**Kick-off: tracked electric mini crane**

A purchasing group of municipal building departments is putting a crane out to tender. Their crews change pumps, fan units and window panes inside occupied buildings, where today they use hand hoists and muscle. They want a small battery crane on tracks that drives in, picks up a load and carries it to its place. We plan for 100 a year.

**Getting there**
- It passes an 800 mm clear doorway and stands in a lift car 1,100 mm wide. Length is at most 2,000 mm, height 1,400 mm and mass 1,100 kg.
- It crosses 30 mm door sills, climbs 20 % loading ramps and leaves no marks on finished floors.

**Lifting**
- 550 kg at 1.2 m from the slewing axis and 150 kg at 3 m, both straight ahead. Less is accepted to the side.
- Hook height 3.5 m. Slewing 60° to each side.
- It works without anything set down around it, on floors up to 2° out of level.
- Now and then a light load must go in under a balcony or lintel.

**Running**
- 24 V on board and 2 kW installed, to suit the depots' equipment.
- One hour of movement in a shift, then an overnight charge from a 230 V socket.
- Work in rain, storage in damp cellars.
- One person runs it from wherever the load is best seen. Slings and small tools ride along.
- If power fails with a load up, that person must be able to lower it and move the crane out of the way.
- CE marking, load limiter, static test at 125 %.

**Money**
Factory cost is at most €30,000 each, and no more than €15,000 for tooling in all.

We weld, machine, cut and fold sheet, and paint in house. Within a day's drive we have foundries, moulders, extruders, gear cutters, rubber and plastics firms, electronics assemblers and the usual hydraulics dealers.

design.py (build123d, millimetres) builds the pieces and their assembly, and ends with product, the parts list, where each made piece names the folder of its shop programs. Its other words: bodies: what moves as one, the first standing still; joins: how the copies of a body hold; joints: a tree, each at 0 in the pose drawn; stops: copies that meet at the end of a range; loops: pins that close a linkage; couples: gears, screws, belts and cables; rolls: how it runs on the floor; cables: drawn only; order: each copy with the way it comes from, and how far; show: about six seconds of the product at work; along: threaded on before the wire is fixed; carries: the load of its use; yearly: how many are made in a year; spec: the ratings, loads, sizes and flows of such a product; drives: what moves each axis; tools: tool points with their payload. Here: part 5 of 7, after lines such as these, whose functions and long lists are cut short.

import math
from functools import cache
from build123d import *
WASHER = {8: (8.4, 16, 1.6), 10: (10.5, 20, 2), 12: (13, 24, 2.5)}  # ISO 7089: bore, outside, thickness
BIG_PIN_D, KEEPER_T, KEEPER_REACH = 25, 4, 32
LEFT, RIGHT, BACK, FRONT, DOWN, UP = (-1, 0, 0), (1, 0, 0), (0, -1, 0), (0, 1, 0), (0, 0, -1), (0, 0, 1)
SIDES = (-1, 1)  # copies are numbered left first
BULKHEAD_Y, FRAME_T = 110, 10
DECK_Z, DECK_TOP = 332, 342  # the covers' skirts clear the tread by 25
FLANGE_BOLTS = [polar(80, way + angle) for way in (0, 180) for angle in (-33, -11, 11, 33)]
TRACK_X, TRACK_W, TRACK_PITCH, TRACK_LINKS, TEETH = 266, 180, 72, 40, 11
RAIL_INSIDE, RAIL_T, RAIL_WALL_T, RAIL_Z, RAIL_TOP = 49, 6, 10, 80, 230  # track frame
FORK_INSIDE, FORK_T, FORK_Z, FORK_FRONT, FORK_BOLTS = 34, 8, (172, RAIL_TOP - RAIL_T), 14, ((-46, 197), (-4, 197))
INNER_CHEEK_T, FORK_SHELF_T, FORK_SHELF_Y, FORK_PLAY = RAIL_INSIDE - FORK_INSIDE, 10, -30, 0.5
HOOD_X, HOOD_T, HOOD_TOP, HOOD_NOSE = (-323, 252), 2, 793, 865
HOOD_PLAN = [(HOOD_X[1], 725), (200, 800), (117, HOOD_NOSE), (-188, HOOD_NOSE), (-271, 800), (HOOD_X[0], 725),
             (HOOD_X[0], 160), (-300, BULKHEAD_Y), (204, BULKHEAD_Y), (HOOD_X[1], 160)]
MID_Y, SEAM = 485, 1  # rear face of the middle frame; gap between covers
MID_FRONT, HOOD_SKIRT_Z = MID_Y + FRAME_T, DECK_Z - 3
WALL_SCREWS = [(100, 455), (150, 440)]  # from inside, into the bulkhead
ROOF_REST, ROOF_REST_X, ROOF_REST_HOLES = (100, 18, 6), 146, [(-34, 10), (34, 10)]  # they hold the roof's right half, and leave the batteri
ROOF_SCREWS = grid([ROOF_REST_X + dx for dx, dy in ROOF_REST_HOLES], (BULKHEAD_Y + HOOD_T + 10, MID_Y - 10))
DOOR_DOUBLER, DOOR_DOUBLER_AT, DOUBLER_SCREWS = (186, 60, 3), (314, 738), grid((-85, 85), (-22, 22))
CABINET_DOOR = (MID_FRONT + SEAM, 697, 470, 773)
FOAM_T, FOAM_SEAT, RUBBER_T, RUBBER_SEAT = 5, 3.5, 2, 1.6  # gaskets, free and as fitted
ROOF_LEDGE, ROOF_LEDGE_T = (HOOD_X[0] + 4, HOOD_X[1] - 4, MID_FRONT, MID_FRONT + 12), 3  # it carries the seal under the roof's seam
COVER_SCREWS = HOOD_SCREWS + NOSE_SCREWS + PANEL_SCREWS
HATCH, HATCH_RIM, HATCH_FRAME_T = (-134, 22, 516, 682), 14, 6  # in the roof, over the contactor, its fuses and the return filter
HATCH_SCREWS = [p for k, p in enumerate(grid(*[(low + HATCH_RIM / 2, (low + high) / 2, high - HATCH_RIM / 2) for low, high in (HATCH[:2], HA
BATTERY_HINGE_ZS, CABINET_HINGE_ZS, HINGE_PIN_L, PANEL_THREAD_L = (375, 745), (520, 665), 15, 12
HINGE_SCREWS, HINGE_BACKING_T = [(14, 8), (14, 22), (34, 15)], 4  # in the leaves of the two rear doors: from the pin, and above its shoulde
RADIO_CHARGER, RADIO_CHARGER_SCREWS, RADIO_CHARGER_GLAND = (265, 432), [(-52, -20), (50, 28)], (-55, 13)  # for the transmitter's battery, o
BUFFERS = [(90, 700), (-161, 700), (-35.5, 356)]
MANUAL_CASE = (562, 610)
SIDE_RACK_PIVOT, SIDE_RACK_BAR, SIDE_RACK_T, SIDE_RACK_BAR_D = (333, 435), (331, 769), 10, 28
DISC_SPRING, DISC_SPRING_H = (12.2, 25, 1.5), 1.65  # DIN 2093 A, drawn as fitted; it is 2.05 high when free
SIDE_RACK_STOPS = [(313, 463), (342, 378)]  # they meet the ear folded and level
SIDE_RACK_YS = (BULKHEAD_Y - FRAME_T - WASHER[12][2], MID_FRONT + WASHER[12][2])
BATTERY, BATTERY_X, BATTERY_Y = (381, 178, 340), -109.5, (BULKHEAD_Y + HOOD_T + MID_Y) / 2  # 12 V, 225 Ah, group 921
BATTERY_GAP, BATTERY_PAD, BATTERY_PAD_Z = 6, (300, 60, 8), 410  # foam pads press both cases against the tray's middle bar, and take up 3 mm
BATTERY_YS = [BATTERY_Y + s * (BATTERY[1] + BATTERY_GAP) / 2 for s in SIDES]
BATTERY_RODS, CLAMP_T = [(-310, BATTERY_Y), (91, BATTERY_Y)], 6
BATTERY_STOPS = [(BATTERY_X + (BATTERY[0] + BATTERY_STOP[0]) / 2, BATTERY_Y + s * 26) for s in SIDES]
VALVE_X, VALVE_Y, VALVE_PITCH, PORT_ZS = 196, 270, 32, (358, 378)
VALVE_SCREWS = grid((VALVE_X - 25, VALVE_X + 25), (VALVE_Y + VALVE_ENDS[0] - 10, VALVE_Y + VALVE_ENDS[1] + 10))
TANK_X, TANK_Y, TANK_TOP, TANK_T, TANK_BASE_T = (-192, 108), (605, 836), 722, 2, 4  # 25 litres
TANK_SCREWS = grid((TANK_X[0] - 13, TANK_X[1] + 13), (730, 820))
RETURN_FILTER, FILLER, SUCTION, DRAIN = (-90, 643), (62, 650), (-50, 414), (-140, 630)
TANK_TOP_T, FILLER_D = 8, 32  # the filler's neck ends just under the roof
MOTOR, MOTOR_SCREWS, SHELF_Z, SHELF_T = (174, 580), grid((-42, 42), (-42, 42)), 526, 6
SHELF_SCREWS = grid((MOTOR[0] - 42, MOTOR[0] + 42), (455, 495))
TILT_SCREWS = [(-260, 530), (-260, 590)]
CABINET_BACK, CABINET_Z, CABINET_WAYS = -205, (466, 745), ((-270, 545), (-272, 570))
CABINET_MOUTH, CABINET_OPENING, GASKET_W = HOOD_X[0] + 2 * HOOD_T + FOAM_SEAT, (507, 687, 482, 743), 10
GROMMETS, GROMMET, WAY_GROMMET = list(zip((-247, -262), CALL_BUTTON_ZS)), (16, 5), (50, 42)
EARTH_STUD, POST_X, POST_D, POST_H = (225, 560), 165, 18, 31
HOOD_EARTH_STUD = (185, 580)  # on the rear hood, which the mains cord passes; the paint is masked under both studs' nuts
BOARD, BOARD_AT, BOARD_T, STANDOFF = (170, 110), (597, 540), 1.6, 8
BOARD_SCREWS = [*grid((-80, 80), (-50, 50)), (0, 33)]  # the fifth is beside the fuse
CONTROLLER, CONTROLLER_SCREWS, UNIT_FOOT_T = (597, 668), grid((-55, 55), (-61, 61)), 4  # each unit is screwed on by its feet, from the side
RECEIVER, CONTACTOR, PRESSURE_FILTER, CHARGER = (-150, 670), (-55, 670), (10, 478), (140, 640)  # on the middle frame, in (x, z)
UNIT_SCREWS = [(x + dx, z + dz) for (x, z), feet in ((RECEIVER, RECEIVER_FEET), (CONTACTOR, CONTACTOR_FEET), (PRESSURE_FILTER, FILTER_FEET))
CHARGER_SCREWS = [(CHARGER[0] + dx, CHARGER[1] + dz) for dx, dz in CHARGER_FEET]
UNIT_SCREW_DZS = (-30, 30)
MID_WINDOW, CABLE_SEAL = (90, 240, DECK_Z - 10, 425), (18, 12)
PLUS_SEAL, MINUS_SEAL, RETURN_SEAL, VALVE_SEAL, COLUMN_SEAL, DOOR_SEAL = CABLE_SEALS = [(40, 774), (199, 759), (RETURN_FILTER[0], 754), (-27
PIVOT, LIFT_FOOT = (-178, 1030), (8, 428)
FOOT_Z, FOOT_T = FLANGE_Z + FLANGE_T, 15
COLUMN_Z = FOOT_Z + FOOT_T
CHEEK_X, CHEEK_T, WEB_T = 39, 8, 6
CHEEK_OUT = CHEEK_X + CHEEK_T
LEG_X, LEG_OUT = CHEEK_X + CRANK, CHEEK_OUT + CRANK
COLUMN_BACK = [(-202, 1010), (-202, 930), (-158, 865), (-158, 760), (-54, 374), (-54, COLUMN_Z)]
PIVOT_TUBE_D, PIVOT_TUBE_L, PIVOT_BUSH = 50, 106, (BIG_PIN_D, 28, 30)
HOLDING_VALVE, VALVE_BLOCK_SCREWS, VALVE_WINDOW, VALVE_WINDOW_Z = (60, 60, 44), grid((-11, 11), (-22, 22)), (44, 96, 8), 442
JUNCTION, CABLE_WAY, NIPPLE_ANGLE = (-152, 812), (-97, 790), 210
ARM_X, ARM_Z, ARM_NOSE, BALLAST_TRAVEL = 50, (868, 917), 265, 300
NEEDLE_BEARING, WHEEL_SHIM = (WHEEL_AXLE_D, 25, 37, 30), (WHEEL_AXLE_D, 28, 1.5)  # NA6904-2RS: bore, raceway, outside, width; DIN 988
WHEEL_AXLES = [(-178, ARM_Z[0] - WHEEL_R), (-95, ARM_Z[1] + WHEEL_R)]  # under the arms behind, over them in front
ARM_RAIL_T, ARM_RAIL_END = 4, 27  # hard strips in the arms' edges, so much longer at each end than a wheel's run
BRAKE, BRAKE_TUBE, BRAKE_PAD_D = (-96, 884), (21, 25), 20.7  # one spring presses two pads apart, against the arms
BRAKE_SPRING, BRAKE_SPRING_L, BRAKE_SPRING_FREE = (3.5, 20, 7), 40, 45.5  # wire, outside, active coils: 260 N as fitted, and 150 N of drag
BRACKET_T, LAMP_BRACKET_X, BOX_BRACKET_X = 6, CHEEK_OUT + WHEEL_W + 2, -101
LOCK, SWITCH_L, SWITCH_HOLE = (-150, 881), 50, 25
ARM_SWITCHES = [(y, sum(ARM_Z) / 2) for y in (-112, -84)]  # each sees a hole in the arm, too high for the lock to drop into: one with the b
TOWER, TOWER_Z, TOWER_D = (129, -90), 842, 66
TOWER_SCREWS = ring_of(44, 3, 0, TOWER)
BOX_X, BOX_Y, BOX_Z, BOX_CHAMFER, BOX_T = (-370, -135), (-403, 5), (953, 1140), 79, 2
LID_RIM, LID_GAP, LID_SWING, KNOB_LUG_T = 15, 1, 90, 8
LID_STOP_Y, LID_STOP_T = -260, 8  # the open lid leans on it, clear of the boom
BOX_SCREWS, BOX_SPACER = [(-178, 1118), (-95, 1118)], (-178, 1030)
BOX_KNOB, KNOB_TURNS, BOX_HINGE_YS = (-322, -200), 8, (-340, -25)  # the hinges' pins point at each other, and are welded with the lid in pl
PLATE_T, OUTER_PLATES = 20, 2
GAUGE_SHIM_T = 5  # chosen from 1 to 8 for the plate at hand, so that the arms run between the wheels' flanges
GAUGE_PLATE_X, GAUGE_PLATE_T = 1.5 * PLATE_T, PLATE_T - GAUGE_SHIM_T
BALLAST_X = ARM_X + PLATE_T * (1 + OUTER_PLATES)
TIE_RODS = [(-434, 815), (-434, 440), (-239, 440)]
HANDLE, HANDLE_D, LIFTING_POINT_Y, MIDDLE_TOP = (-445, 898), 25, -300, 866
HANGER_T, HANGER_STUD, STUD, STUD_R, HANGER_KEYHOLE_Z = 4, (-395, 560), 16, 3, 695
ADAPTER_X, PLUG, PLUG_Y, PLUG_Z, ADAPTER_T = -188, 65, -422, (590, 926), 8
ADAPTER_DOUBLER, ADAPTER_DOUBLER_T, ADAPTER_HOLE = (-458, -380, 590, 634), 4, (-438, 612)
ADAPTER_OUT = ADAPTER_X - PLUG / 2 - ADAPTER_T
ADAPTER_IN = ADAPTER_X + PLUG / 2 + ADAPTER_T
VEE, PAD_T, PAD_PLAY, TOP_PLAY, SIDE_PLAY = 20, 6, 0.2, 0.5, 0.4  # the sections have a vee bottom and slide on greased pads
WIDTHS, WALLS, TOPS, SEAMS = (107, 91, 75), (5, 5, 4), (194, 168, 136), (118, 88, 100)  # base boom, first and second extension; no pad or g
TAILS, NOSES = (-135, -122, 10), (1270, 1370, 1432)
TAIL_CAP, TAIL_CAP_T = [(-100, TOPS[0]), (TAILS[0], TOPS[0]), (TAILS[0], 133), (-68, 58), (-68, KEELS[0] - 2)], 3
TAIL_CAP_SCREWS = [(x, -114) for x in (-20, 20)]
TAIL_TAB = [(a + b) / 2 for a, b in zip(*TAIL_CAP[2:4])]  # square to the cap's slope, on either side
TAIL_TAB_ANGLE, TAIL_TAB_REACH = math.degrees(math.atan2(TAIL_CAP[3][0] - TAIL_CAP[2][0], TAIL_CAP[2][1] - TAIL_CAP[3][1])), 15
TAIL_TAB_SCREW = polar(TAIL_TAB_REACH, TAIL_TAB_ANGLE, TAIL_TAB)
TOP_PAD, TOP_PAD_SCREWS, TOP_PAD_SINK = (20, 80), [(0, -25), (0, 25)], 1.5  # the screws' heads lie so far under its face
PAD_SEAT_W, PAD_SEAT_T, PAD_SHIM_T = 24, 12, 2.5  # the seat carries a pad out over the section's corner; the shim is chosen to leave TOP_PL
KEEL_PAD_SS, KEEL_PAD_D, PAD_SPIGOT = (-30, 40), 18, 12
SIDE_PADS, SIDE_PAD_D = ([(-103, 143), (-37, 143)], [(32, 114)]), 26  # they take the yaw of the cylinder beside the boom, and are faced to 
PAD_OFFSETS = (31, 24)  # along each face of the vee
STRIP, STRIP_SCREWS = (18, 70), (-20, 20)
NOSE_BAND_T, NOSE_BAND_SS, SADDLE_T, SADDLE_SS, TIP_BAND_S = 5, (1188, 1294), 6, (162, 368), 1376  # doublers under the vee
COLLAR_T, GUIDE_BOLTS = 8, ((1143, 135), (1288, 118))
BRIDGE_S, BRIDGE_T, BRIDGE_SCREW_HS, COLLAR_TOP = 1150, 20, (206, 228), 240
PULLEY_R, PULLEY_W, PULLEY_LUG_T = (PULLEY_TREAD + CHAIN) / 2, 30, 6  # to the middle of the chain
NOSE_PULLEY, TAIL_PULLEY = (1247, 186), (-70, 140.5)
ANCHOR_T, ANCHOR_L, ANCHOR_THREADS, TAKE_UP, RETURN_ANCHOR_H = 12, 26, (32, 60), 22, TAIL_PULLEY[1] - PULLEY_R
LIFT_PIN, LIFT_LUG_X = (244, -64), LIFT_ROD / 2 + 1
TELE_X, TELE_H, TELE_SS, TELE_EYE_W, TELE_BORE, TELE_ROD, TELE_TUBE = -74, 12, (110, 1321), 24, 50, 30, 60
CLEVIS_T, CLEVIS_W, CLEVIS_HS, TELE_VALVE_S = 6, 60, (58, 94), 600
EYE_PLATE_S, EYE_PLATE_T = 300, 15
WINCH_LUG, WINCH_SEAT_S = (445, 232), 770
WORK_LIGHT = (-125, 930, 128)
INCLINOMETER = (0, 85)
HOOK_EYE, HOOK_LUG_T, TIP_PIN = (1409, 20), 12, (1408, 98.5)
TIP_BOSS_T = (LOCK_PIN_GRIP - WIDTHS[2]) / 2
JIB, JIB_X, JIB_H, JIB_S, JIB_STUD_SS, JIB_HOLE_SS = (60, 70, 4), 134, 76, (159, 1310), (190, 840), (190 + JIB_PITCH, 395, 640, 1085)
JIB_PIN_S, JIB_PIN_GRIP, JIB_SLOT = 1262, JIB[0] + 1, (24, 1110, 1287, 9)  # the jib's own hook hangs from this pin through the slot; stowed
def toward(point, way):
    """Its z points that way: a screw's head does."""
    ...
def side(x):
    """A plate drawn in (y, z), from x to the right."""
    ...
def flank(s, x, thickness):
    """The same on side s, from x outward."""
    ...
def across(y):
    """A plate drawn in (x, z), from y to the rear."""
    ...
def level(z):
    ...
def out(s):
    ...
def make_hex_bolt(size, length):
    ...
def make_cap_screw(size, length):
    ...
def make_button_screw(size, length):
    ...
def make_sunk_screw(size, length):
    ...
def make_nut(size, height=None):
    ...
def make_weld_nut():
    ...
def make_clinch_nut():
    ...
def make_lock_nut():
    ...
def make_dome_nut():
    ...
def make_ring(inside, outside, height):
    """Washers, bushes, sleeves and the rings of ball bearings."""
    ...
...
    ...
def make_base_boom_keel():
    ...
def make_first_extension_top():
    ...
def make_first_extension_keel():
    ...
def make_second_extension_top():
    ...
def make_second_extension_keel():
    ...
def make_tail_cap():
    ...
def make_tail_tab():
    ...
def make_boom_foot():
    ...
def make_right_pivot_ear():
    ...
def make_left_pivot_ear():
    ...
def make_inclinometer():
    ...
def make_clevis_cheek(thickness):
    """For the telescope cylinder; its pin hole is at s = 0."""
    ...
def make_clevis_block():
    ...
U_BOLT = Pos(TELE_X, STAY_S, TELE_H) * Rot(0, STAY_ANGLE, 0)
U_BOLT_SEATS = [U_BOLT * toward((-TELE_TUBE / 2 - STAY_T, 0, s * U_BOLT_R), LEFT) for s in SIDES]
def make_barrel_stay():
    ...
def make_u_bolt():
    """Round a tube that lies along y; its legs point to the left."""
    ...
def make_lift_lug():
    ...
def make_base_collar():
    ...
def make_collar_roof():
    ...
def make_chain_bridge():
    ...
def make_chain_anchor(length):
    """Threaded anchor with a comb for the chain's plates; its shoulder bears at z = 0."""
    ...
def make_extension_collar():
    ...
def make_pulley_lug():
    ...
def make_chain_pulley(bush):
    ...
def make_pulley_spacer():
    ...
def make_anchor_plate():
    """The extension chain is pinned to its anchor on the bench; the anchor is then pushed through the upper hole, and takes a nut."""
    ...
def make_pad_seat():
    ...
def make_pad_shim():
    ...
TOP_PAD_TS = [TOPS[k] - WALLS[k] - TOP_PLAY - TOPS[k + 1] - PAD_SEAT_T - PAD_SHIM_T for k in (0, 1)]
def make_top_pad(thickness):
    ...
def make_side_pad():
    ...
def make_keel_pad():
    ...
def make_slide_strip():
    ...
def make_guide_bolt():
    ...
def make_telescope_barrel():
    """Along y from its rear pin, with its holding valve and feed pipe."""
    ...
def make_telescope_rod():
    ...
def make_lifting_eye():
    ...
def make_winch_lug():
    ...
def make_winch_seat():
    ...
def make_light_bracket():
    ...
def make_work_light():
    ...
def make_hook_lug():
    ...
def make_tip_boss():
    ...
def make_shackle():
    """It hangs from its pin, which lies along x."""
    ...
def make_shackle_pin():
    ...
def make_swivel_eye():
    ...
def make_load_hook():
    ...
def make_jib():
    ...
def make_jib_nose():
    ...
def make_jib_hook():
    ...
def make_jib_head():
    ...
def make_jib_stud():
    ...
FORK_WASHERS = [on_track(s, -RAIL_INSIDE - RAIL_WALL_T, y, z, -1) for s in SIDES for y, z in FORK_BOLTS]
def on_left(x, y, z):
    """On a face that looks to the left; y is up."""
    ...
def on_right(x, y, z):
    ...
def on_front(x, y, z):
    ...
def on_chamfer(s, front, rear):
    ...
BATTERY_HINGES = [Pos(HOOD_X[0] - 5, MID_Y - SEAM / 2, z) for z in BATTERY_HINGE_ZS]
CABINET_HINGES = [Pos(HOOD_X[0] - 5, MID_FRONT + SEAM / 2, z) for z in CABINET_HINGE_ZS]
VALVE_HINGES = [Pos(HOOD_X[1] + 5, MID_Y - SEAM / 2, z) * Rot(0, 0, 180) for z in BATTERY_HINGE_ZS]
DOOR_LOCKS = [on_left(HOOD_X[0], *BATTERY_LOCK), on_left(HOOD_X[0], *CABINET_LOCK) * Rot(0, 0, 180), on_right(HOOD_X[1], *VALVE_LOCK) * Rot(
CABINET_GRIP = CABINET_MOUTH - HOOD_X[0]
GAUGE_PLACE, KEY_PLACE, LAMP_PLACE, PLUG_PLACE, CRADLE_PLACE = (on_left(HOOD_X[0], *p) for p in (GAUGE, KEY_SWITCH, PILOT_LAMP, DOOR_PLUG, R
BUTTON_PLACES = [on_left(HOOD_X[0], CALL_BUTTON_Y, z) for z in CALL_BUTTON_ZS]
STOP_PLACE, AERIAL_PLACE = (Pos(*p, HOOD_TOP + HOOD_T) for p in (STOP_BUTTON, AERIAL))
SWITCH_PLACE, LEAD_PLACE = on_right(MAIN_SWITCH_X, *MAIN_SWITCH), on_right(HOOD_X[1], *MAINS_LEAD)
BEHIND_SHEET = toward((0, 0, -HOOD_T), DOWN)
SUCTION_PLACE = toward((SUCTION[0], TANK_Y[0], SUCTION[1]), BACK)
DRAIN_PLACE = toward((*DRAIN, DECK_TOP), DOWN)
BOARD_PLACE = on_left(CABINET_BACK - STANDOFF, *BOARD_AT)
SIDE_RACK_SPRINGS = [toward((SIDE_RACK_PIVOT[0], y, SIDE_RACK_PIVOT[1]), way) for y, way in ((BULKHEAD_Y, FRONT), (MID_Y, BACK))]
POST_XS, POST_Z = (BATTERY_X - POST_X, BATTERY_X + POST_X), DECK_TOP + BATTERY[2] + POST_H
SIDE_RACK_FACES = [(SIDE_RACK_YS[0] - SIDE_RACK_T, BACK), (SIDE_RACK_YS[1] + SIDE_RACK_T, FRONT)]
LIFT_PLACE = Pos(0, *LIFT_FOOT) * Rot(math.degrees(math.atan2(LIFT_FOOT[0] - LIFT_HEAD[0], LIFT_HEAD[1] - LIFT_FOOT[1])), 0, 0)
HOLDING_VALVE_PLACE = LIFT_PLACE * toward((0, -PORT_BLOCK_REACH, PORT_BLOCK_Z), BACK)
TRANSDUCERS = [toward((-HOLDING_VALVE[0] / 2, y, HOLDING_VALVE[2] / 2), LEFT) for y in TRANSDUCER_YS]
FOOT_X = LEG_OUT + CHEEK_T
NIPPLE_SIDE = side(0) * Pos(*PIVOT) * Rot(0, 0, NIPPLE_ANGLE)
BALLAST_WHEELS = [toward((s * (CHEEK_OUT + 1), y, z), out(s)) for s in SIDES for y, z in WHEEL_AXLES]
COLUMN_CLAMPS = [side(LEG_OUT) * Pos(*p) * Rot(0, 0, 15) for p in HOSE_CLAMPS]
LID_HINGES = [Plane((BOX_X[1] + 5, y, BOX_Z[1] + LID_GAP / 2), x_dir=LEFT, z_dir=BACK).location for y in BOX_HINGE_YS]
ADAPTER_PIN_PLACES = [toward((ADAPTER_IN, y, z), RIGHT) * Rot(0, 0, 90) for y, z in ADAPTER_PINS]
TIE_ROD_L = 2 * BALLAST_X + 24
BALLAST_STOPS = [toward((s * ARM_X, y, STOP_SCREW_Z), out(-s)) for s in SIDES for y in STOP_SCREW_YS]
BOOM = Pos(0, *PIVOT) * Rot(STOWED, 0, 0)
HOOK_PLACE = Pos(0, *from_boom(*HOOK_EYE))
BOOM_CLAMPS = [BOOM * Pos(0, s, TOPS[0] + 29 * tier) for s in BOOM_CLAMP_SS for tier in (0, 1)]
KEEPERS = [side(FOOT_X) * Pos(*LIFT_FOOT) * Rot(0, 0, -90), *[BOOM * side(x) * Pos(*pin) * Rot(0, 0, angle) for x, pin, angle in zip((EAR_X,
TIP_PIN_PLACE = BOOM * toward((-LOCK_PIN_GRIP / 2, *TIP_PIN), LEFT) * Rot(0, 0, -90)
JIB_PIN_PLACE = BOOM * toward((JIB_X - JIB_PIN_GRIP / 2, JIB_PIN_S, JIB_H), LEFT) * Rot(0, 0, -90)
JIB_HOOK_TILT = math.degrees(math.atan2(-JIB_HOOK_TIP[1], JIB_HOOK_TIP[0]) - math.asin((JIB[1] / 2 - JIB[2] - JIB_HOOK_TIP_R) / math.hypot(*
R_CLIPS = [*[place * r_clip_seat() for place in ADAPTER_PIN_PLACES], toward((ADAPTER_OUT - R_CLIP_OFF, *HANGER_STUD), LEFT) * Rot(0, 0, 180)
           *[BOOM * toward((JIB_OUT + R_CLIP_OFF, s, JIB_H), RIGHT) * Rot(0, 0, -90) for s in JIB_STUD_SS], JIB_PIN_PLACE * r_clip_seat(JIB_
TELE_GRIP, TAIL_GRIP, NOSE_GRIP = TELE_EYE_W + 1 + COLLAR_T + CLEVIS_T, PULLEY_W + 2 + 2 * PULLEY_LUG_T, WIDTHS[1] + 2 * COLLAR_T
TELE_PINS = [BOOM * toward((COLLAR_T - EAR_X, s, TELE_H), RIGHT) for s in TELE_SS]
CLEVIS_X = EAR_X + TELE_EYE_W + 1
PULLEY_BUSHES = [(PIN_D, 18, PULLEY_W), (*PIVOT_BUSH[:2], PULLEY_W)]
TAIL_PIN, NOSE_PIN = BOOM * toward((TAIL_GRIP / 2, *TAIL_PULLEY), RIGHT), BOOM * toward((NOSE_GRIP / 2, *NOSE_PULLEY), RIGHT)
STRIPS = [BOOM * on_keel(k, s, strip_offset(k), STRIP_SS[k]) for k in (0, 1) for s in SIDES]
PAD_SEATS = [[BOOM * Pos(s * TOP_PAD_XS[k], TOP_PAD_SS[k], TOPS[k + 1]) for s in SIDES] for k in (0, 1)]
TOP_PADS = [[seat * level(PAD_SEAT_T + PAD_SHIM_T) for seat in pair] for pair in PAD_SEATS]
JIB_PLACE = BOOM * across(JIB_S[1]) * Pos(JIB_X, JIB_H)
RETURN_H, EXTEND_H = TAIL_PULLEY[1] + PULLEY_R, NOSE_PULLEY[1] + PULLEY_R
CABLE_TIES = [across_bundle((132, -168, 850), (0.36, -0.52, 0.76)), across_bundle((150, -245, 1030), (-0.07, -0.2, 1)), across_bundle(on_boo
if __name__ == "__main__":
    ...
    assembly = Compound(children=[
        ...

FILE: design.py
        *[flank(s, TRACK_X - RAIL_INSIDE, INNER_CHEEK_T) * make_inner_fork_cheek() for s in SIDES],  # Inner fork cheek
        *[Pos(s * TRACK_X, 0, FORK_Z[0] - FORK_PLAY - FORK_SHELF_T) * make_fork_shelf() for s in SIDES],  # Fork shelf
        *[across(FORK_FRONT) * Pos(s * TRACK_X, 0) * make_fork_bridge() for s in SIDES],  # Fork bridge
        *[place * make_ring(*WASHER[10]) for place in FORK_WASHERS],  # Fork washer
        *[place * level(WASHER[10][2]) * make_hex_bolt(10, 25) for place in FORK_WASHERS],  # Fork bolt
        across(MID_FRONT) * make_middle_frame(),  # Middle frame-1
        Pos() * make_rear_hood(),  # Rear hood-1
        *[toward((x, BULKHEAD_Y + HOOD_T, z), FRONT) * make_button_screw(6, 10) for x, z in WALL_SCREWS],  # Wall screw
        level(HOOD_TOP) * make_battery_roof(),  # Battery roof-1
        level(HOOD_TOP) * make_rear_roof(),  # Rear roof-1
        *[Pos(ROOF_REST_X, y, HOOD_TOP - ROOF_REST[2]) * Rot(0, 0, turn) * make_roof_rest() for y, turn in ((BULKHEAD_Y + HOOD_T, 0), (MID_Y, 180))],  # Roof rest
        *[Pos(*p, HOOD_TOP + HOOD_T) * make_button_screw(5, 10) for p in ROOF_SCREWS],  # Roof screw
        level(HOOD_TOP + HOOD_T) * make_roof_strip(),  # Roof strip-1
        Pos() * make_nose_hood(),  # Nose hood-1
        Pos() * make_nose_roof(),  # Nose roof-1
        *[on_chamfer(s, *ends) * make_corner_pad() for s, ends in zip(SIDES, (HOOD_PLAN[3:5], HOOD_PLAN[2:0:-1]))],  # Corner pad
        level(HOOD_TOP - FOAM_SEAT - ROOF_LEDGE_T) * make_roof_ledge(),  # Roof ledge-1
        level(HOOD_TOP - FOAM_SEAT) * make_roof_seal(),  # Roof seal-1
        level(HOOD_TOP - HATCH_FRAME_T) * make_hatch_frame(),  # Hatch frame-1
        level(HOOD_TOP) * make_hatch_gasket(),  # Hatch gasket-1
        level(HOOD_TOP + RUBBER_SEAT) * make_roof_hatch(),  # Roof hatch-1
        *[Pos(*p, HOOD_TOP + RUBBER_SEAT + HOOD_T) * make_button_screw(5, 10) for p in HATCH_SCREWS],  # Hatch screw
        side(HOOD_X[0]) * make_service_panel(),  # Service panel-1
        *[toward((x, MID_FRONT, z), FRONT) * make_grommet(*CABLE_SEAL, FRAME_T) for x, z in CABLE_SEALS],  # Cable seal
        *[toward((HOOD_X[s > 0], y, DECK_Z + FRAME_T / 2), out(s)) * make_button_screw(5, 12) for s, y in COVER_SCREWS],  # Hood screw
        side(HOOD_X[0]) * make_battery_door(),  # Battery door-1
        side(HOOD_X[1] - HOOD_T) * make_valve_door(),  # Valve door-1
        *[side(x) * Pos(*DOOR_DOUBLER_AT) * make_door_doubler() for x in (HOOD_X[0] + HOOD_T, HOOD_X[1] - HOOD_T - DOOR_DOUBLER[2])],  # Door doubler
        *[toward((x, DOOR_DOUBLER_AT[0] + dy, DOOR_DOUBLER_AT[1] + dz), out(s)) * make_button_screw(4, 6) for s, x in zip(SIDES, HOOD_X) for dy, dz in DOUBLER_SCREWS],  # Doubler screw
        side(HOOD_X[0]) * make_cabinet_door(),  # Cabinet door-1
        *[place * make_hinge_pin_half(1) for place in BATTERY_HINGES],  # Battery hinge pin
        *[place * make_screwed_hinge_eye(1) for place in BATTERY_HINGES],  # Battery hinge eye
        *[place * make_hinge_pin_half(-1) for place in VALVE_HINGES],  # Valve hinge pin
        *[place * make_screwed_hinge_eye(-1) for place in VALVE_HINGES],  # Valve hinge eye
        *[on_left(x, MID_Y - SEAM / 2, z) * make_hinge_backing() for x in (HOOD_X[0] + HOOD_T + HINGE_BACKING_T, HOOD_X[1] - HOOD_T) for z in BATTERY_HINGE_ZS],  # Hinge backing
        *[toward((x + 3 * s, MID_Y - SEAM / 2 - dy, z + dz), out(s)) * make_button_screw(5, 10) for s, x in zip(SIDES, HOOD_X) for z in BATTERY_HINGE_ZS for dy, dz in HINGE_SCREWS],  # Hinge screw
        *[place * make_hinge_pin_half(-1) for place in CABINET_HINGES],  # Cabinet hinge pin
        *[place * make_hinge_eye_half(-1) for place in CABINET_HINGES],  # Cabinet hinge eye
        *[place * make_door_lock(46, 24) for place in DOOR_LOCKS[::2]],  # Door lock
        DOOR_LOCKS[1] * make_door_lock(30, 30),  # Cabinet lock-1
        *[place * BEHIND_SHEET * make_panel_nut(19) for place in DOOR_LOCKS],  # Door lock nut
        *[place * make_lock_cam(HOOD_T) for place in DOOR_LOCKS[::2]],  # Door lock cam
        DOOR_LOCKS[1] * make_lock_cam(CABINET_GRIP),  # Cabinet lock cam-1
        GAUGE_PLACE * make_charge_gauge(),  # Charge gauge-1
        GAUGE_PLACE * BEHIND_SHEET * make_panel_nut(52),  # Gauge nut-1
        KEY_PLACE * make_key_switch(),  # Key switch-1
        LAMP_PLACE * make_pilot_lamp(),  # Pilot lamp-1
        PLUG_PLACE * make_door_plug(),  # Door plug-1
        CRADLE_PLACE * make_radio_charger(),  # Radio charger-1
        *[CRADLE_PLACE * Pos(*p) * BEHIND_SHEET * make_button_screw(6, 10) for p in RADIO_CHARGER_SCREWS],  # Radio charger screw
        *[place * BEHIND_SHEET * make_panel_nut(22) for place in (KEY_PLACE, LAMP_PLACE, PLUG_PLACE, STOP_PLACE)],  # Switch nut
        *[place * make_call_button() for place in BUTTON_PLACES],  # Push button
        *[place * BEHIND_SHEET * make_panel_nut(16) for place in BUTTON_PLACES],  # Button nut
        on_right(HOOD_X[1], *MANUAL_CASE) * make_manual_case(),  # Manual case-1
        *[toward((HOOD_X[1] - HOOD_T, MANUAL_CASE[0], MANUAL_CASE[1] + dz), LEFT) * make_button_screw(6, 10) for dz in UNIT_SCREW_DZS],  # Manual case screw
        Pos() * make_switch_bracket(),  # Switch bracket-1
        SWITCH_PLACE * make_main_switch(),  # Main switch-1
        SWITCH_PLACE * make_switch_handle(),  # Main switch handle-1
        LEAD_PLACE * make_mains_lead(),  # Mains lead-1
        STOP_PLACE * make_stop_button(),  # Emergency stop-1
        AERIAL_PLACE * make_aerial(),  # Aerial-1
        *[place * BEHIND_SHEET * make_panel_nut(12) for place in (LEAD_PLACE, AERIAL_PLACE)],  # Gland nut
        *[toward((x, HOOD_NOSE, z), FRONT) * make_buffer() for x, z in BUFFERS],  # Buffer
        *[toward((x, HOOD_NOSE - HOOD_T, z), BACK) * make_nut(10) for x, z in BUFFERS],  # Buffer nut
        *[across(y) * make_side_rack_arm() for y in (SIDE_RACK_YS[0], SIDE_RACK_YS[1] + SIDE_RACK_T)],  # Side rack arm
        toward((SIDE_RACK_BAR[0], SIDE_RACK_YS[0], SIDE_RACK_BAR[1]), FRONT) * make_side_rack_bar(),  # Side rack bar-1
        *[toward((SIDE_RACK_BAR[0], y, SIDE_RACK_BAR[1]), way) * make_hex_bolt(12, 30) for y, way in SIDE_RACK_FACES],  # Side rack bar bolt
        *[toward((x, y, z), way) * make_cap_screw(10, 25) for y, way in SIDE_RACK_FACES for x, z in SIDE_RACK_STOPS],  # Side rack stop
        *[toward((SIDE_RACK_PIVOT[0], y, SIDE_RACK_PIVOT[1]), way) * make_hex_bolt(12, 40) for y, way in SIDE_RACK_FACES],  # Side rack pivot
        *[toward((SIDE_RACK_PIVOT[0], y, SIDE_RACK_PIVOT[1]), way) * make_ring(*WASHER[12]) for y, way in zip(SIDE_RACK_YS, (FRONT, BACK))],  # Side rack washer
        *[place * make_disc_spring() for place in SIDE_RACK_SPRINGS],  # Side rack spring

        *[place * level(DISC_SPRING_H) * make_lock_nut() for place in SIDE_RACK_SPRINGS],  # Side rack nut
        *[Pos(BATTERY_X, y, DECK_TOP) * make_battery() for y in BATTERY_YS],  # Battery
        Pos(POST_XS[1], BATTERY_YS[1], POST_Z - 18) * make_battery_fuse(),  # Battery fuse-1
        level(DECK_TOP) * make_battery_tray(),  # Battery tray-1
        *[Pos(*p, DECK_TOP) * make_battery_stop() for p in BATTERY_STOPS],  # Battery stop
        *[Pos(*p, DECK_TOP + CLAMP_T) * make_button_screw(8, 16) for p in BATTERY_STOPS],  # Battery stop screw
        *[toward((BATTERY_X, y, BATTERY_PAD_Z), way) * make_battery_pad() for y, way in ((BULKHEAD_Y + HOOD_T, FRONT), (MID_Y, BACK))],  # Battery pad
        level(DECK_TOP + BATTERY[2]) * make_battery_clamp(),  # Battery clamp-1
        *[Pos(x, y, DECK_Z + 370) * make_stud(8, 370) for x, y in BATTERY_RODS],  # Battery rod
        *[Pos(x, y, DECK_TOP + BATTERY[2] + CLAMP_T) * make_nut(8) for x, y in BATTERY_RODS],  # Battery nut
        Pos(VALVE_X, VALVE_Y, DECK_TOP) * make_valve_bank(),  # Valve bank-1
        *[Pos(x, y, DECK_TOP + 10) * make_cap_screw(8, 20) for x, y in VALVE_SCREWS],  # Valve bank screw
        level(DECK_TOP) * make_tank_base(),  # Tank base-1
        Pos() * make_tank_shell(),  # Tank shell-1
        across(TANK_Y[0] + TANK_T) * make_tank_back(),  # Tank back-1
        level(TANK_TOP) * make_tank_top(),  # Tank top-1
        SUCTION_PLACE * make_suction_boss(),  # Suction boss-1
        SUCTION_PLACE * make_suction_elbow(),  # Suction elbow-1
        DRAIN_PLACE * make_suction_boss(),  # Drain boss-1
        DRAIN_PLACE * level(12) * make_drain_plug(),  # Drain plug-1
        Pos(*FILLER, TANK_TOP + TANK_TOP_T) * make_filler_neck(),  # Filler neck-1
        *[Pos(x, y, TANK_Z) * make_cap_screw(8, 12) for x, y in TANK_SCREWS],  # Tank screw
        Pos(*RETURN_FILTER, TANK_TOP + TANK_TOP_T) * make_return_filter(),  # Return filter-1
        *[Pos(x, y, TANK_TOP + TANK_TOP_T + 8) * make_cap_screw(6, 16) for x, y in RETURN_SCREWS],  # Return filter screw
        Pos(*FILLER, HOOD_TOP - SEAM) * make_filler_cap(),  # Filler cap-1
        Pos() * make_motor_shelf(),  # Motor shelf-1
        Pos(*MOTOR, SHELF_Z) * make_pump_motor(),  # Pump motor-1
        Pos(*MOTOR, SHELF_Z - SHELF_T) * make_tandem_pump(),  # Tandem pump-1
        *[toward((MOTOR[0] + x, MOTOR[1] + y, SHELF_Z - SHELF_T - 12), DOWN) * make_cap_screw(8, 30) for x, y in MOTOR_SCREWS],  # Pump screw
        *[toward((x, MID_Y, z), BACK) * make_cap_screw(6, 16) for x, z in SHELF_SCREWS],  # Shelf screw
        on_front(RECEIVER[0], MID_FRONT, RECEIVER[1]) * make_radio_receiver(),  # Radio receiver-1
        on_front(CONTACTOR[0], MID_FRONT, CONTACTOR[1]) * make_contactor(),  # Contactor-1
        on_front(PRESSURE_FILTER[0], MID_FRONT, PRESSURE_FILTER[1]) * make_pressure_filter(),  # Pressure filter-1
        *[toward((x, MID_FRONT + UNIT_FOOT_T, z), FRONT) * make_button_screw(6, 12) for x, z in UNIT_SCREWS],  # Unit screw
        across(MID_Y) * Pos(*CHARGER) * make_charger(),  # Charger-1
        *[toward((x, MID_Y - UNIT_FOOT_T, z), BACK) * make_button_screw(6, 12) for x, z in CHARGER_SCREWS],  # Charger screw
        Pos(TILT_SCREWS[0][0], (TILT_SCREWS[0][1] + TILT_SCREWS[1][1]) / 2, DECK_TOP) * make_tilt_sensor(),  # Tilt sensor-1
        *[Pos(x, y, DECK_TOP + 5) * make_button_screw(5, 12) for x, y in TILT_SCREWS],  # Tilt sensor screw
        Pos() * make_cabinet(),  # Cabinet-1
        across(CABINET_DOOR[1]) * make_cabinet_end(),  # Cabinet end-1
        side(CABINET_MOUTH - HOOD_T) * make_cabinet_frame(),  # Cabinet frame-1
        side(CABINET_MOUTH - HOOD_T - FOAM_T) * make_door_gasket(),  # Door gasket-1
        *[toward((x, CABINET_DOOR[1], z), FRONT) * make_grommet(*GROMMET) for x, z in GROMMETS],  # Grommet
        Pos(*CABINET_WAYS[0], CABINET_Z[0] + HOOD_T) * make_floor_grommet(),  # Way grommet-1
        Pos(*CABINET_WAYS[1], CABINET_Z[1]) * make_top_grommet(),  # Top grommet-1
        toward((EARTH_STUD[0], MID_FRONT, EARTH_STUD[1]), FRONT) * make_hex_bolt(6, 20),  # Earth bolt-1
        toward((EARTH_STUD[0], MID_Y, EARTH_STUD[1]), BACK) * make_nut(6),  # Earth nut-1
        toward((HOOD_EARTH_STUD[0], BULKHEAD_Y, HOOD_EARTH_STUD[1]), BACK) * make_hex_bolt(6, 20),  # Earth bolt-2
        toward((HOOD_EARTH_STUD[0], BULKHEAD_Y + HOOD_T, HOOD_EARTH_STUD[1]), FRONT) * make_nut(6),  # Earth nut-2
        *[BOARD_PLACE * Pos(x, y, -STANDOFF) * make_ring(3, 4.2, STANDOFF) for x, y in BOARD_SCREWS],  # Board standoff
        BOARD_PLACE * make_valve_driver_board(),  # Valve driver board-1
        *[BOARD_PLACE * Pos(x, y, BOARD_T) * make_button_screw(3, 6) for x, y in BOARD_SCREWS],  # Board screw
        on_left(CABINET_BACK - HOOD_T, *CONTROLLER) * make_controller(),  # Controller-1
        *[toward((CABINET_BACK, CONTROLLER[0] + y, CONTROLLER[1] + z), RIGHT) * make_clinch_nut() for y, z in CONTROLLER_SCREWS],  # Controller nut
        *[toward((CABINET_BACK - HOOD_T - UNIT_FOOT_T, CONTROLLER[0] + y, CONTROLLER[1] + z), LEFT) * make_button_screw(6, 12) for y, z in CONTROLLER_SCREWS],  # Controller screw
        level(FOOT_Z) * make_column_foot(),  # Column foot-1
        *[Pos(x, y, COLUMN_Z) * make_cap_screw(12, 30) for x, y in FLANGE_BOLTS],  # Flange bolt
        flank(-1, CHEEK_X, CHEEK_T) * make_column_cheek(-1),  # Left column cheek-1
        flank(1, CHEEK_X, CHEEK_T) * make_column_cheek(1),  # Right column cheek-1
        *[flank(s, LEG_OUT, CHEEK_T) * make_foot_boss() for s in SIDES],  # Foot boss
        Pos() * make_column_back(),  # Column back-1
        Pos() * make_column_front(),  # Column front-1
        across(COLUMN_BACK[0][0]) * make_column_doubler(),  # Column doubler-1
        toward((-CHEEK_OUT, *BRAKE), RIGHT) * make_brake_tube(),  # Brake tube-1
        toward((-BRAKE_SPRING_L / 2, *BRAKE), RIGHT) * make_brake_spring(),  # Brake spring-1
        *[toward((s * BRAKE_SPRING_L / 2, *BRAKE), out(s)) * make_brake_pad() for s in SIDES],  # Brake pad
        NIPPLE_SIDE * make_pivot_tube(),  # Pivot tube-1
        NIPPLE_SIDE * toward((PIVOT_TUBE_D / 2, 0, 0), RIGHT) * make_grease_nipple(),  # Pivot nipple-1
        *[toward((s * PIVOT_TUBE_L / 2, *PIVOT), out(-s)) * make_ring(*PIVOT_BUSH) for s in SIDES],  # Pivot bush
        HOLDING_VALVE_PLACE * make_holding_valve(),  # Holding valve-1
        *[HOLDING_VALVE_PLACE * Pos(*p, HOLDING_VALVE[2]) * make_cap_screw(6, 55) for p in VALVE_BLOCK_SCREWS],  # Holding valve screw
        *[HOLDING_VALVE_PLACE * place * make_pressure_transducer() for place in TRANSDUCERS],  # Pressure transducer
        on_front(0, *JUNCTION) * make_junction_box(),  # Junction box-1
        *[toward((0, JUNCTION[0] - WEB_T, JUNCTION[1] + dz), BACK) * make_button_screw(6, 12) for dz in UNIT_SCREW_DZS],  # Junction box screw
        *[place * make_hose_clamp() for place in COLUMN_CLAMPS + BOOM_CLAMPS],  # Hose clamp
        *[place * level(29) * make_hex_bolt(6, 35) for place in COLUMN_CLAMPS],  # Column clamp bolt
        *[place * make_cable_tie() for place in CABLE_TIES],  # Cable tie
        LIFT_PLACE * make_lift_barrel(),  # Lift barrel-1
        LIFT_PLACE * make_lift_rod(),  # Lift rod-1
        toward((FOOT_X, *LIFT_FOOT), RIGHT) * make_pivot_pin(2 * FOOT_X),  # Lift foot pin-1
        *[place * make_keeper() for place in KEEPERS],  # Pin keeper
        *[place * level(KEEPER_T) * make_hex_bolt(10, 20) for place in KEEPERS],  # Pin bolt
        *[place * Pos(KEEPER_REACH, 0, KEEPER_T) * make_hex_bolt(8, 12) for place in KEEPERS],  # Keeper bolt
        *[toward((BOX_BRACKET_X + 0.5, y, z), RIGHT) * make_wheel_axle() for y, z in WHEEL_AXLES],  # Wheel axle
        *[place * make_ballast_wheel() for place in BALLAST_WHEELS],  # Ballast wheel
        *[place * level(0.5) * make_ring(*NEEDLE_BEARING[:2], NEEDLE_BEARING[3]) for place in BALLAST_WHEELS],  # Needle bearing inner
        *[place * level(0.5) * make_ring(NEEDLE_BEARING[1] + 0.05, *NEEDLE_BEARING[2:]) for place in BALLAST_WHEELS],  # Needle bearing outer
        *[place * level(z) * make_ring(*WHEEL_SHIM) for place in BALLAST_WHEELS for z in (0.5 - WHEEL_SHIM[2], 0.5 + NEEDLE_BEARING[3])],  # Wheel shim
        *[toward((BOX_BRACKET_X, y, z), RIGHT) * make_bracket_spacer() for y, z in WHEEL_AXLES],  # Bracket spacer
        *[toward((x + s * BRACKET_T, y, z), out(s)) * make_hex_bolt(12, 25) for s, x in zip(SIDES, (BOX_BRACKET_X, LAMP_BRACKET_X)) for y, z in WHEEL_AXLES],  # Bracket bolt
        Pos() * make_lamp_bracket(),  # Lamp bracket-1
        Pos(*TOWER, TOWER_Z) * make_tower_base(),  # Tower base-1
        Pos(*TOWER, TOWER_Z) * make_tower_light(),  # Tower light-1
        Pos(*TOWER, TOWER_Z) * make_tower_sounder(),  # Tower sounder-1
        *[toward((x, y, TOWER_Z - BRACKET_T), DOWN) * make_button_screw(5, 16) for x, y in TOWER_SCREWS],  # Tower screw
        Pos() * make_box_bracket(),  # Box bracket-1
        toward((BOX_BRACKET_X - BRACKET_T, *LOCK), LEFT) * make_lock_body(),  # Lock body-1
        toward((BOX_BRACKET_X - BRACKET_T, *LOCK), LEFT) * make_lock_plunger(),  # Lock plunger-1
        toward((BOX_BRACKET_X, *LOCK), RIGHT) * make_nut(16, 8),  # Plunger nut-1
        *[toward((-ARM_X - PLATE_T - 3, y, z), LEFT) * make_proximity_switch() for y, z in ARM_SWITCHES],  # Ballast switch
        *[toward((x, y, z), way) * make_panel_nut(12) for x, way in ((BOX_BRACKET_X, RIGHT), (BOX_BRACKET_X - BRACKET_T, LEFT)) for y, z in ARM_SWITCHES],  # Ballast switch nut
        Pos() * make_box_wall(),  # Box wall-1
        side(BOX_X[1] - BOX_T) * make_box_back(),  # Box back-1
        level(BOX_Z[0]) * make_box_floor(),  # Box floor-1
        level(BOX_Z[1] - KNOB_LUG_T) * make_knob_lug(),  # Knob lug-1
        Pos(*BOX_KNOB, BOX_Z[1]) * make_knob_sleeve(),  # Knob sleeve-1
        level(LID_Z0 + LID_RIM - BOX_T) * make_box_lid(),  # Box lid-1
        Pos() * make_lid_rim(),  # Lid rim-1
        side(BOX_X[1] - BOX_T) * make_lid_back(),  # Lid back-1
        Pos(*BOX_KNOB, LID_Z0 + LID_RIM) * make_star_knob(),  # Star knob-1
        LID_HINGES[1] * make_lid_hinge_half(1, 1),  # Lid hinge pin-1
        LID_HINGES[1] * make_lid_hinge_half(-1, 1),  # Lid hinge eye-1
        LID_HINGES[0] * make_lid_hinge_half(1, -1),  # Rear lid hinge pin-1
        LID_HINGES[0] * make_lid_hinge_half(-1, -1),  # Rear lid hinge eye-1
        across(LID_STOP_Y) * make_lid_stop(),  # Lid stop-1
        toward((BOX_X[1], *BOX_SPACER), RIGHT) * make_box_buffer(),  # Box buffer-1
        toward((BOX_BRACKET_X, *BOX_SPACER), RIGHT) * make_button_screw(8, 16),  # Box buffer screw-1
        toward((BOX_X[1] - BOX_T, *BOX_SPACER), LEFT) * make_button_screw(8, 12),  # Box inner screw-1
        *[toward((BOX_X[1] + BRACKET_T, y, z), RIGHT) * make_hex_bolt(8, 16) for y, z in BOX_SCREWS],  # Box bolt
        *[toward((BOX_X[1] - BOX_T, y, z), LEFT) * make_weld_nut() for y, z in BOX_SCREWS],  # Box nut
        side(-PLATE_T / 2) * make_centre_plate(),  # Centre plate-1
        *[flank(s, PLATE_T / 2, PLATE_T) * make_middle_plate() for s in SIDES],  # Middle plate
        *[flank(s, GAUGE_PLATE_X, GAUGE_PLATE_T) * make_middle_plate(GAUGE_PLATE_T) for s in SIDES],  # Gauge plate
        *[flank(s, ARM_X - GAUGE_SHIM_T, GAUGE_SHIM_T) * make_middle_plate(GAUGE_SHIM_T) for s in SIDES],  # Gauge shim
        *[flank(s, ARM_X, PLATE_T) * make_arm_plate() for s in SIDES],  # Arm plate
        *[Pos(s * (ARM_X + PLATE_T / 2), y, z) * make_arm_rail() for s in SIDES for (y, _), z in zip(WHEEL_AXLES, (ARM_Z[0], ARM_Z[1] - ARM_RAIL_T))],  # Arm rail
        *[flank(s, ARM_X + PLATE_T * (k + 1), PLATE_T) * make_outer_plate() for s in SIDES for k in range(OUTER_PLATES)],  # Outer plate
        toward((0, *HANDLE), RIGHT) * make_ballast_handle(),  # Ballast handle-1
        Pos(0, LIFTING_POINT_Y, MIDDLE_TOP) * make_lifting_point(),  # Lifting point-1
        *[toward((TIE_ROD_L / 2 - (HANGER_T / 2 if k < 2 else 0), *p), RIGHT) * make_stud(12, TIE_ROD_L) for k, p in enumerate(TIE_RODS)],  # Tie rod
        *[toward((HANGER_X if s < 0 and k < 2 else s * BALLAST_X, *p), out(s)) * make_dome_nut() for s in SIDES for k, p in enumerate(TIE_RODS)],  # Tie nut
        *[place * make_cap_screw(12, 20) for place in BALLAST_STOPS],  # Ballast stop
        *[place * make_stop_buffer() for place in BALLAST_STOPS],  # Stop buffer
        Pos() * make_hanger(),  # Hanger-1
        on_left(HANGER_X, *HANGER_STUD) * make_hanger_stud(),  # Hanger stud-1
        on_left(HANGER_X, *HANGER_STUD) * make_hanger_collar(),  # Hanger collar-1
        Pos(ADAPTER_X, PLUG_Y, PLUG_Z[0]) * make_adapter_plug(),  # Adapter plug-1
        *[side(x) * make_adapter_cheek() for x in (ADAPTER_OUT, ADAPTER_IN - ADAPTER_T)],  # Adapter cheek
        *[side(x) * make_adapter_doubler() for x in (ADAPTER_OUT - ADAPTER_DOUBLER_T, ADAPTER_IN)],  # Adapter doubler
        Pos(ADAPTER_X, 0, 0) * make_adapter_back(),  # Adapter back-1
        *[place * make_lock_pin() for place in [*ADAPTER_PIN_PLACES, TIP_PIN_PLACE]],  # Lock pin
        *[place * make_r_clip() for place in R_CLIPS],  # R clip
        BOOM * make_base_boom_top(),  # Base boom top-1
        BOOM * make_base_boom_keel(),  # Base boom keel-1
        BOOM * make_tail_cap(),  # Tail cap-1
        *[BOOM * Pos(*p, TOPS[0] + TAIL_CAP_T) * make_button_screw(5, 8) for p in TAIL_CAP_SCREWS],  # Tail cap screw
        *[BOOM * flank(s, WIDTHS[0] / 2, TAIL_CAP_T) * Pos(*TAIL_TAB) * Rot(0, 0, TAIL_TAB_ANGLE) * make_tail_tab() for s in SIDES],  # Tail tab
        *[BOOM * toward((s * (WIDTHS[0] / 2 + TAIL_CAP_T), *TAIL_TAB_SCREW), out(s)) * make_button_screw(5, 8) for s in SIDES],  # Tail tab screw
        BOOM * make_boom_foot(),  # Boom foot-1
        BOOM * side(-EAR_X) * make_left_pivot_ear(),  # Left pivot ear-1
        BOOM * side(EAR_X - COLLAR_T) * make_right_pivot_ear(),  # Right pivot ear-1
        toward((EAR_X, *PIVOT), RIGHT) * make_pivot_pin(2 * EAR_X),  # Boom pin-1
        BOOM * make_lift_saddle(),  # Lift saddle-1
        BOOM * make_nose_band(0),  # Base band-1
        *[BOOM * flank(s, LIFT_LUG_X, COLLAR_T) * make_lift_lug() for s in SIDES],  # Lift lug
        toward((LIFT_LUG_X + COLLAR_T, *LIFT_HEAD), RIGHT) * make_pivot_pin(2 * (LIFT_LUG_X + COLLAR_T)),  # Lift head pin-1
        *[BOOM * flank(s, WIDTHS[0] / 2, COLLAR_T) * make_base_collar() for s in SIDES],  # Base collar
        BOOM * level(COLLAR_TOP - 6) * make_collar_roof(),  # Collar roof-1
        BOOM * across(BRIDGE_S + BRIDGE_T) * make_chain_bridge(),  # Chain bridge-1
        *[BOOM * toward((s * EAR_X, BRIDGE_S + BRIDGE_T / 2, h), out(s)) * make_cap_screw(8, 20) for s in SIDES for h in BRIDGE_SCREW_HS],  # Bridge screw
        BOOM * toward((0, BRIDGE_S + BRIDGE_T + TAKE_UP, EXTEND_H), FRONT) * make_chain_anchor(ANCHOR_THREADS[1]),  # Chain adjuster-1
        *[BOOM * toward((0, s, h), way) * make_chain_anchor(ANCHOR_THREADS[0]) for s, h, way in ((BRIDGE_S, RETURN_H, BACK), (TAILS[2], EXTEND_H - 2 * PULLEY_R, FRONT), (TAILS[2] - ANCHOR_T, RETURN_ANCHOR_H, BACK))],  # Chain anchor
        *[BOOM * toward((0, s, h), way) * make_nut(12) for s, h, way in ((BRIDGE_S, EXTEND_H, BACK), (BRIDGE_S + BRIDGE_T, RETURN_H, FRONT), (BRIDGE_S + BRIDGE_T, EXTEND_H, FRONT))],  # Anchor nut
        BOOM * toward((0, TAILS[2] - ANCHOR_T, EXTEND_H - 2 * PULLEY_R), BACK) * make_lock_nut(),  # Anchor lock nut-1
        BOOM * across(EYE_PLATE_S + EYE_PLATE_T) * make_lifting_eye(),  # Lifting eye-1
        *[BOOM * flank(s, 34, 6) * make_winch_lug() for s in SIDES],  # Winch lug
        BOOM * Pos(0, WINCH_SEAT_S, TOPS[0]) * make_winch_seat(),  # Winch seat-1
        *[place * level(29) * make_cap_screw(5, 65) for place in BOOM_CLAMPS[1::2]],  # Boom clamp bolt
        BOOM * make_light_bracket(),  # Light bracket-1
        BOOM * on_front(WORK_LIGHT[0], WORK_LIGHT[1] + 4, WORK_LIGHT[2]) * make_work_light(),  # Work light-1
        *[BOOM * toward((WORK_LIGHT[0], WORK_LIGHT[1], WORK_LIGHT[2] + dh), BACK) * make_button_screw(6, 12) for dh in (-20, 20)],  # Work light screw
        BOOM * on_left(-EAR_X, *INCLINOMETER) * make_inclinometer(),  # Inclinometer-1
        *[BOOM * toward((-EAR_X - 6, INCLINOMETER[0] + ds, INCLINOMETER[1]), LEFT) * make_button_screw(5, 12) for ds in (-22, 22)],  # Inclinometer screw
        *[BOOM * side(-CLEVIS_X) * Pos(s, 0) * make_clevis_block() for s in TELE_SS],  # Clevis block
        *[BOOM * side(-CLEVIS_X - CLEVIS_T) * Pos(s, 0) * make_clevis_cheek(CLEVIS_T) for s in TELE_SS],  # Cylinder lug
        BOOM * make_barrel_stay(),  # Barrel stay-1
        BOOM * U_BOLT * make_u_bolt(),  # U bolt-1
        *[BOOM * place * make_nut(8) for place in U_BOLT_SEATS],  # U bolt nut
        BOOM * Pos(TELE_X, TELE_SS[0], TELE_H) * make_telescope_barrel(),  # Telescope barrel-1
        BOOM * Pos(TELE_X, TELE_SS[0], TELE_H) * make_telescope_rod(),  # Telescope rod-1
        *[place * make_clip_pin(TELE_GRIP) for place in TELE_PINS],  # Telescope pin
        *[place * clip_seat(TELE_GRIP) * make_e_clip() for place in TELE_PINS],  # Telescope clip
        BOOM * make_first_extension_top(),  # First extension top-1
        BOOM * make_first_extension_keel(),  # First extension keel-1
        *[BOOM * flank(s, WIDTHS[1] / 2, COLLAR_T) * make_extension_collar() for s in SIDES],  # Extension collar
        BOOM * make_nose_band(1),  # Extension band-1
        BOOM * side(-EAR_X) * Pos(TELE_SS[1], 0) * make_clevis_cheek(COLLAR_T),  # Nose lug-1

        *[seat * make_pad_seat() for pair in PAD_SEATS for seat in pair],  # Pad seat
        *[BOOM * flank(s, PULLEY_W / 2 + 1, PULLEY_LUG_T) * make_pulley_lug() for s in SIDES],  # Pulley lug
        BOOM * toward((0, *TAIL_PULLEY), RIGHT) * make_chain_pulley(PULLEY_BUSHES[0][1]),  # Tail pulley-1
        BOOM * toward((0, *NOSE_PULLEY), RIGHT) * make_chain_pulley(PULLEY_BUSHES[1][1]),  # Nose pulley-1
        BOOM * toward((-PULLEY_W / 2, *TAIL_PULLEY), RIGHT) * make_ring(*PULLEY_BUSHES[0]),  # Tail pulley bush-1
        BOOM * toward((-PULLEY_W / 2, *NOSE_PULLEY), RIGHT) * make_ring(*PULLEY_BUSHES[1]),  # Nose pulley bush-1
        *[BOOM * toward((s * (PULLEY_W / 2 + 0.7), *NOSE_PULLEY), out(s)) * make_pulley_spacer() for s in SIDES],  # Pulley spacer
        TAIL_PIN * make_clip_pin(TAIL_GRIP),  # Tail pulley pin-1
        NOSE_PIN * make_pivot_pin(NOSE_GRIP),  # Nose pulley pin-1
        TAIL_PIN * clip_seat(TAIL_GRIP) * make_e_clip(),  # Pulley clip-1
        BOOM * make_second_extension_top(),  # Second extension top-1
        BOOM * make_second_extension_keel(),  # Second extension keel-1
        BOOM * across(TAILS[2]) * make_anchor_plate(),  # Anchor plate-1
        BOOM * make_tip_band(),  # Tip band-1
        BOOM * side(-HOOK_LUG_T / 2) * make_hook_lug(),  # Hook lug-1
        *[BOOM * flank(s, WIDTHS[2] / 2, TIP_BOSS_T) * make_tip_boss() for s in SIDES],  # Tip boss
        *[seat * level(PAD_SEAT_T) * make_pad_shim() for pair in PAD_SEATS for seat in pair],  # Pad shim
        *[place * make_top_pad(TOP_PAD_TS[0]) for place in TOP_PADS[0]],  # First top pad
        *[place * make_top_pad(TOP_PAD_TS[1]) for place in TOP_PADS[1]],  # Second top pad
        *[place * Pos(*p, TOP_PAD_TS[0] - TOP_PAD_SINK) * make_sunk_screw(5, 16) for place in TOP_PADS[0] for p in TOP_PAD_SCREWS],  # First pad screw
        *[place * Pos(*p, TOP_PAD_TS[1] - TOP_PAD_SINK) * make_sunk_screw(5, 20) for place in TOP_PADS[1] for p in TOP_PAD_SCREWS],  # Second pad screw
        *[BOOM * toward((s * WIDTHS[k + 1] / 2, *p), out(s)) * make_side_pad() for k in (0, 1) for p in SIDE_PADS[k] for s in SIDES],  # Side pad
        *[BOOM * on_keel(k + 1, s, PAD_OFFSETS[k], KEEL_PAD_SS[k]) * make_keel_pad() for k in (0, 1) for s in SIDES],  # Keel pad
        *[place * level(-WALLS[0] - PAD_T) * make_slide_strip() for place in STRIPS],  # Slide strip
        *[place * Pos(0, ds, NOSE_BAND_T) * make_button_screw(4, 14) for place in STRIPS for ds in STRIP_SCREWS],  # Strip screw
        *[BOOM * toward((s * (WIDTHS[k + 1] / 2 + PAD_PLAY + 25), *GUIDE_BOLTS[k]), out(s)) * make_guide_bolt() for k in (0, 1) for s in SIDES],  # Guide bolt
        *[BOOM * toward((s * (WIDTHS[k] / 2 + COLLAR_T), *GUIDE_BOLTS[k]), out(s)) * make_nut(16, 8) for k in (0, 1) for s in SIDES],  # Guide nut
        HOOK_PLACE * make_shackle(),  # Shackle-1
        HOOK_PLACE * toward((19.5, 0, 0), RIGHT) * make_shackle_pin(),  # Shackle pin-1
        HOOK_PLACE * make_swivel_eye(),  # Swivel eye-1
        HOOK_PLACE * make_load_hook(),  # Load hook-1
        *[BOOM * on_right(WIDTHS[0] / 2, s, JIB_H) * make_jib_stud() for s in JIB_STUD_SS],  # Jib stud
        JIB_PLACE * make_jib(),  # Jib-1
        JIB_PLACE * make_jib_nose(),  # Jib nose-1
        JIB_PLACE * make_jib_head(),  # Jib head-1
        JIB_PIN_PLACE * make_lock_pin(JIB_PIN_GRIP),  # Jib pin-1
        BOOM * on_left(JIB_X, JIB_PIN_S, JIB_H) * Rot(0, 0, JIB_HOOK_TILT) * make_jib_hook(),  # Jib hook-1
    ])


# ---- The product
# The 42CrMo4 is bought quenched and tempered. Every screw and nut without a lock nut is set with medium threadlocker, which is no join here
RED, BLACK, ZINC, STEEL, DARK = "#8e1220 paint", "black paint", "zinc steel", "ground steel", "blackened steel"
S355, S235, DC01, C45, CRMO, POM, BRONZE = "structural steel S355", "mild steel S235", "steel DC01", "steel C45", "alloy steel 42CrMo4", "acetal (POM)", "phosphor bronze"
FOAM, EPDM, PHENOLIC = "foam", "rubber EPDM", "phenolic laminate"
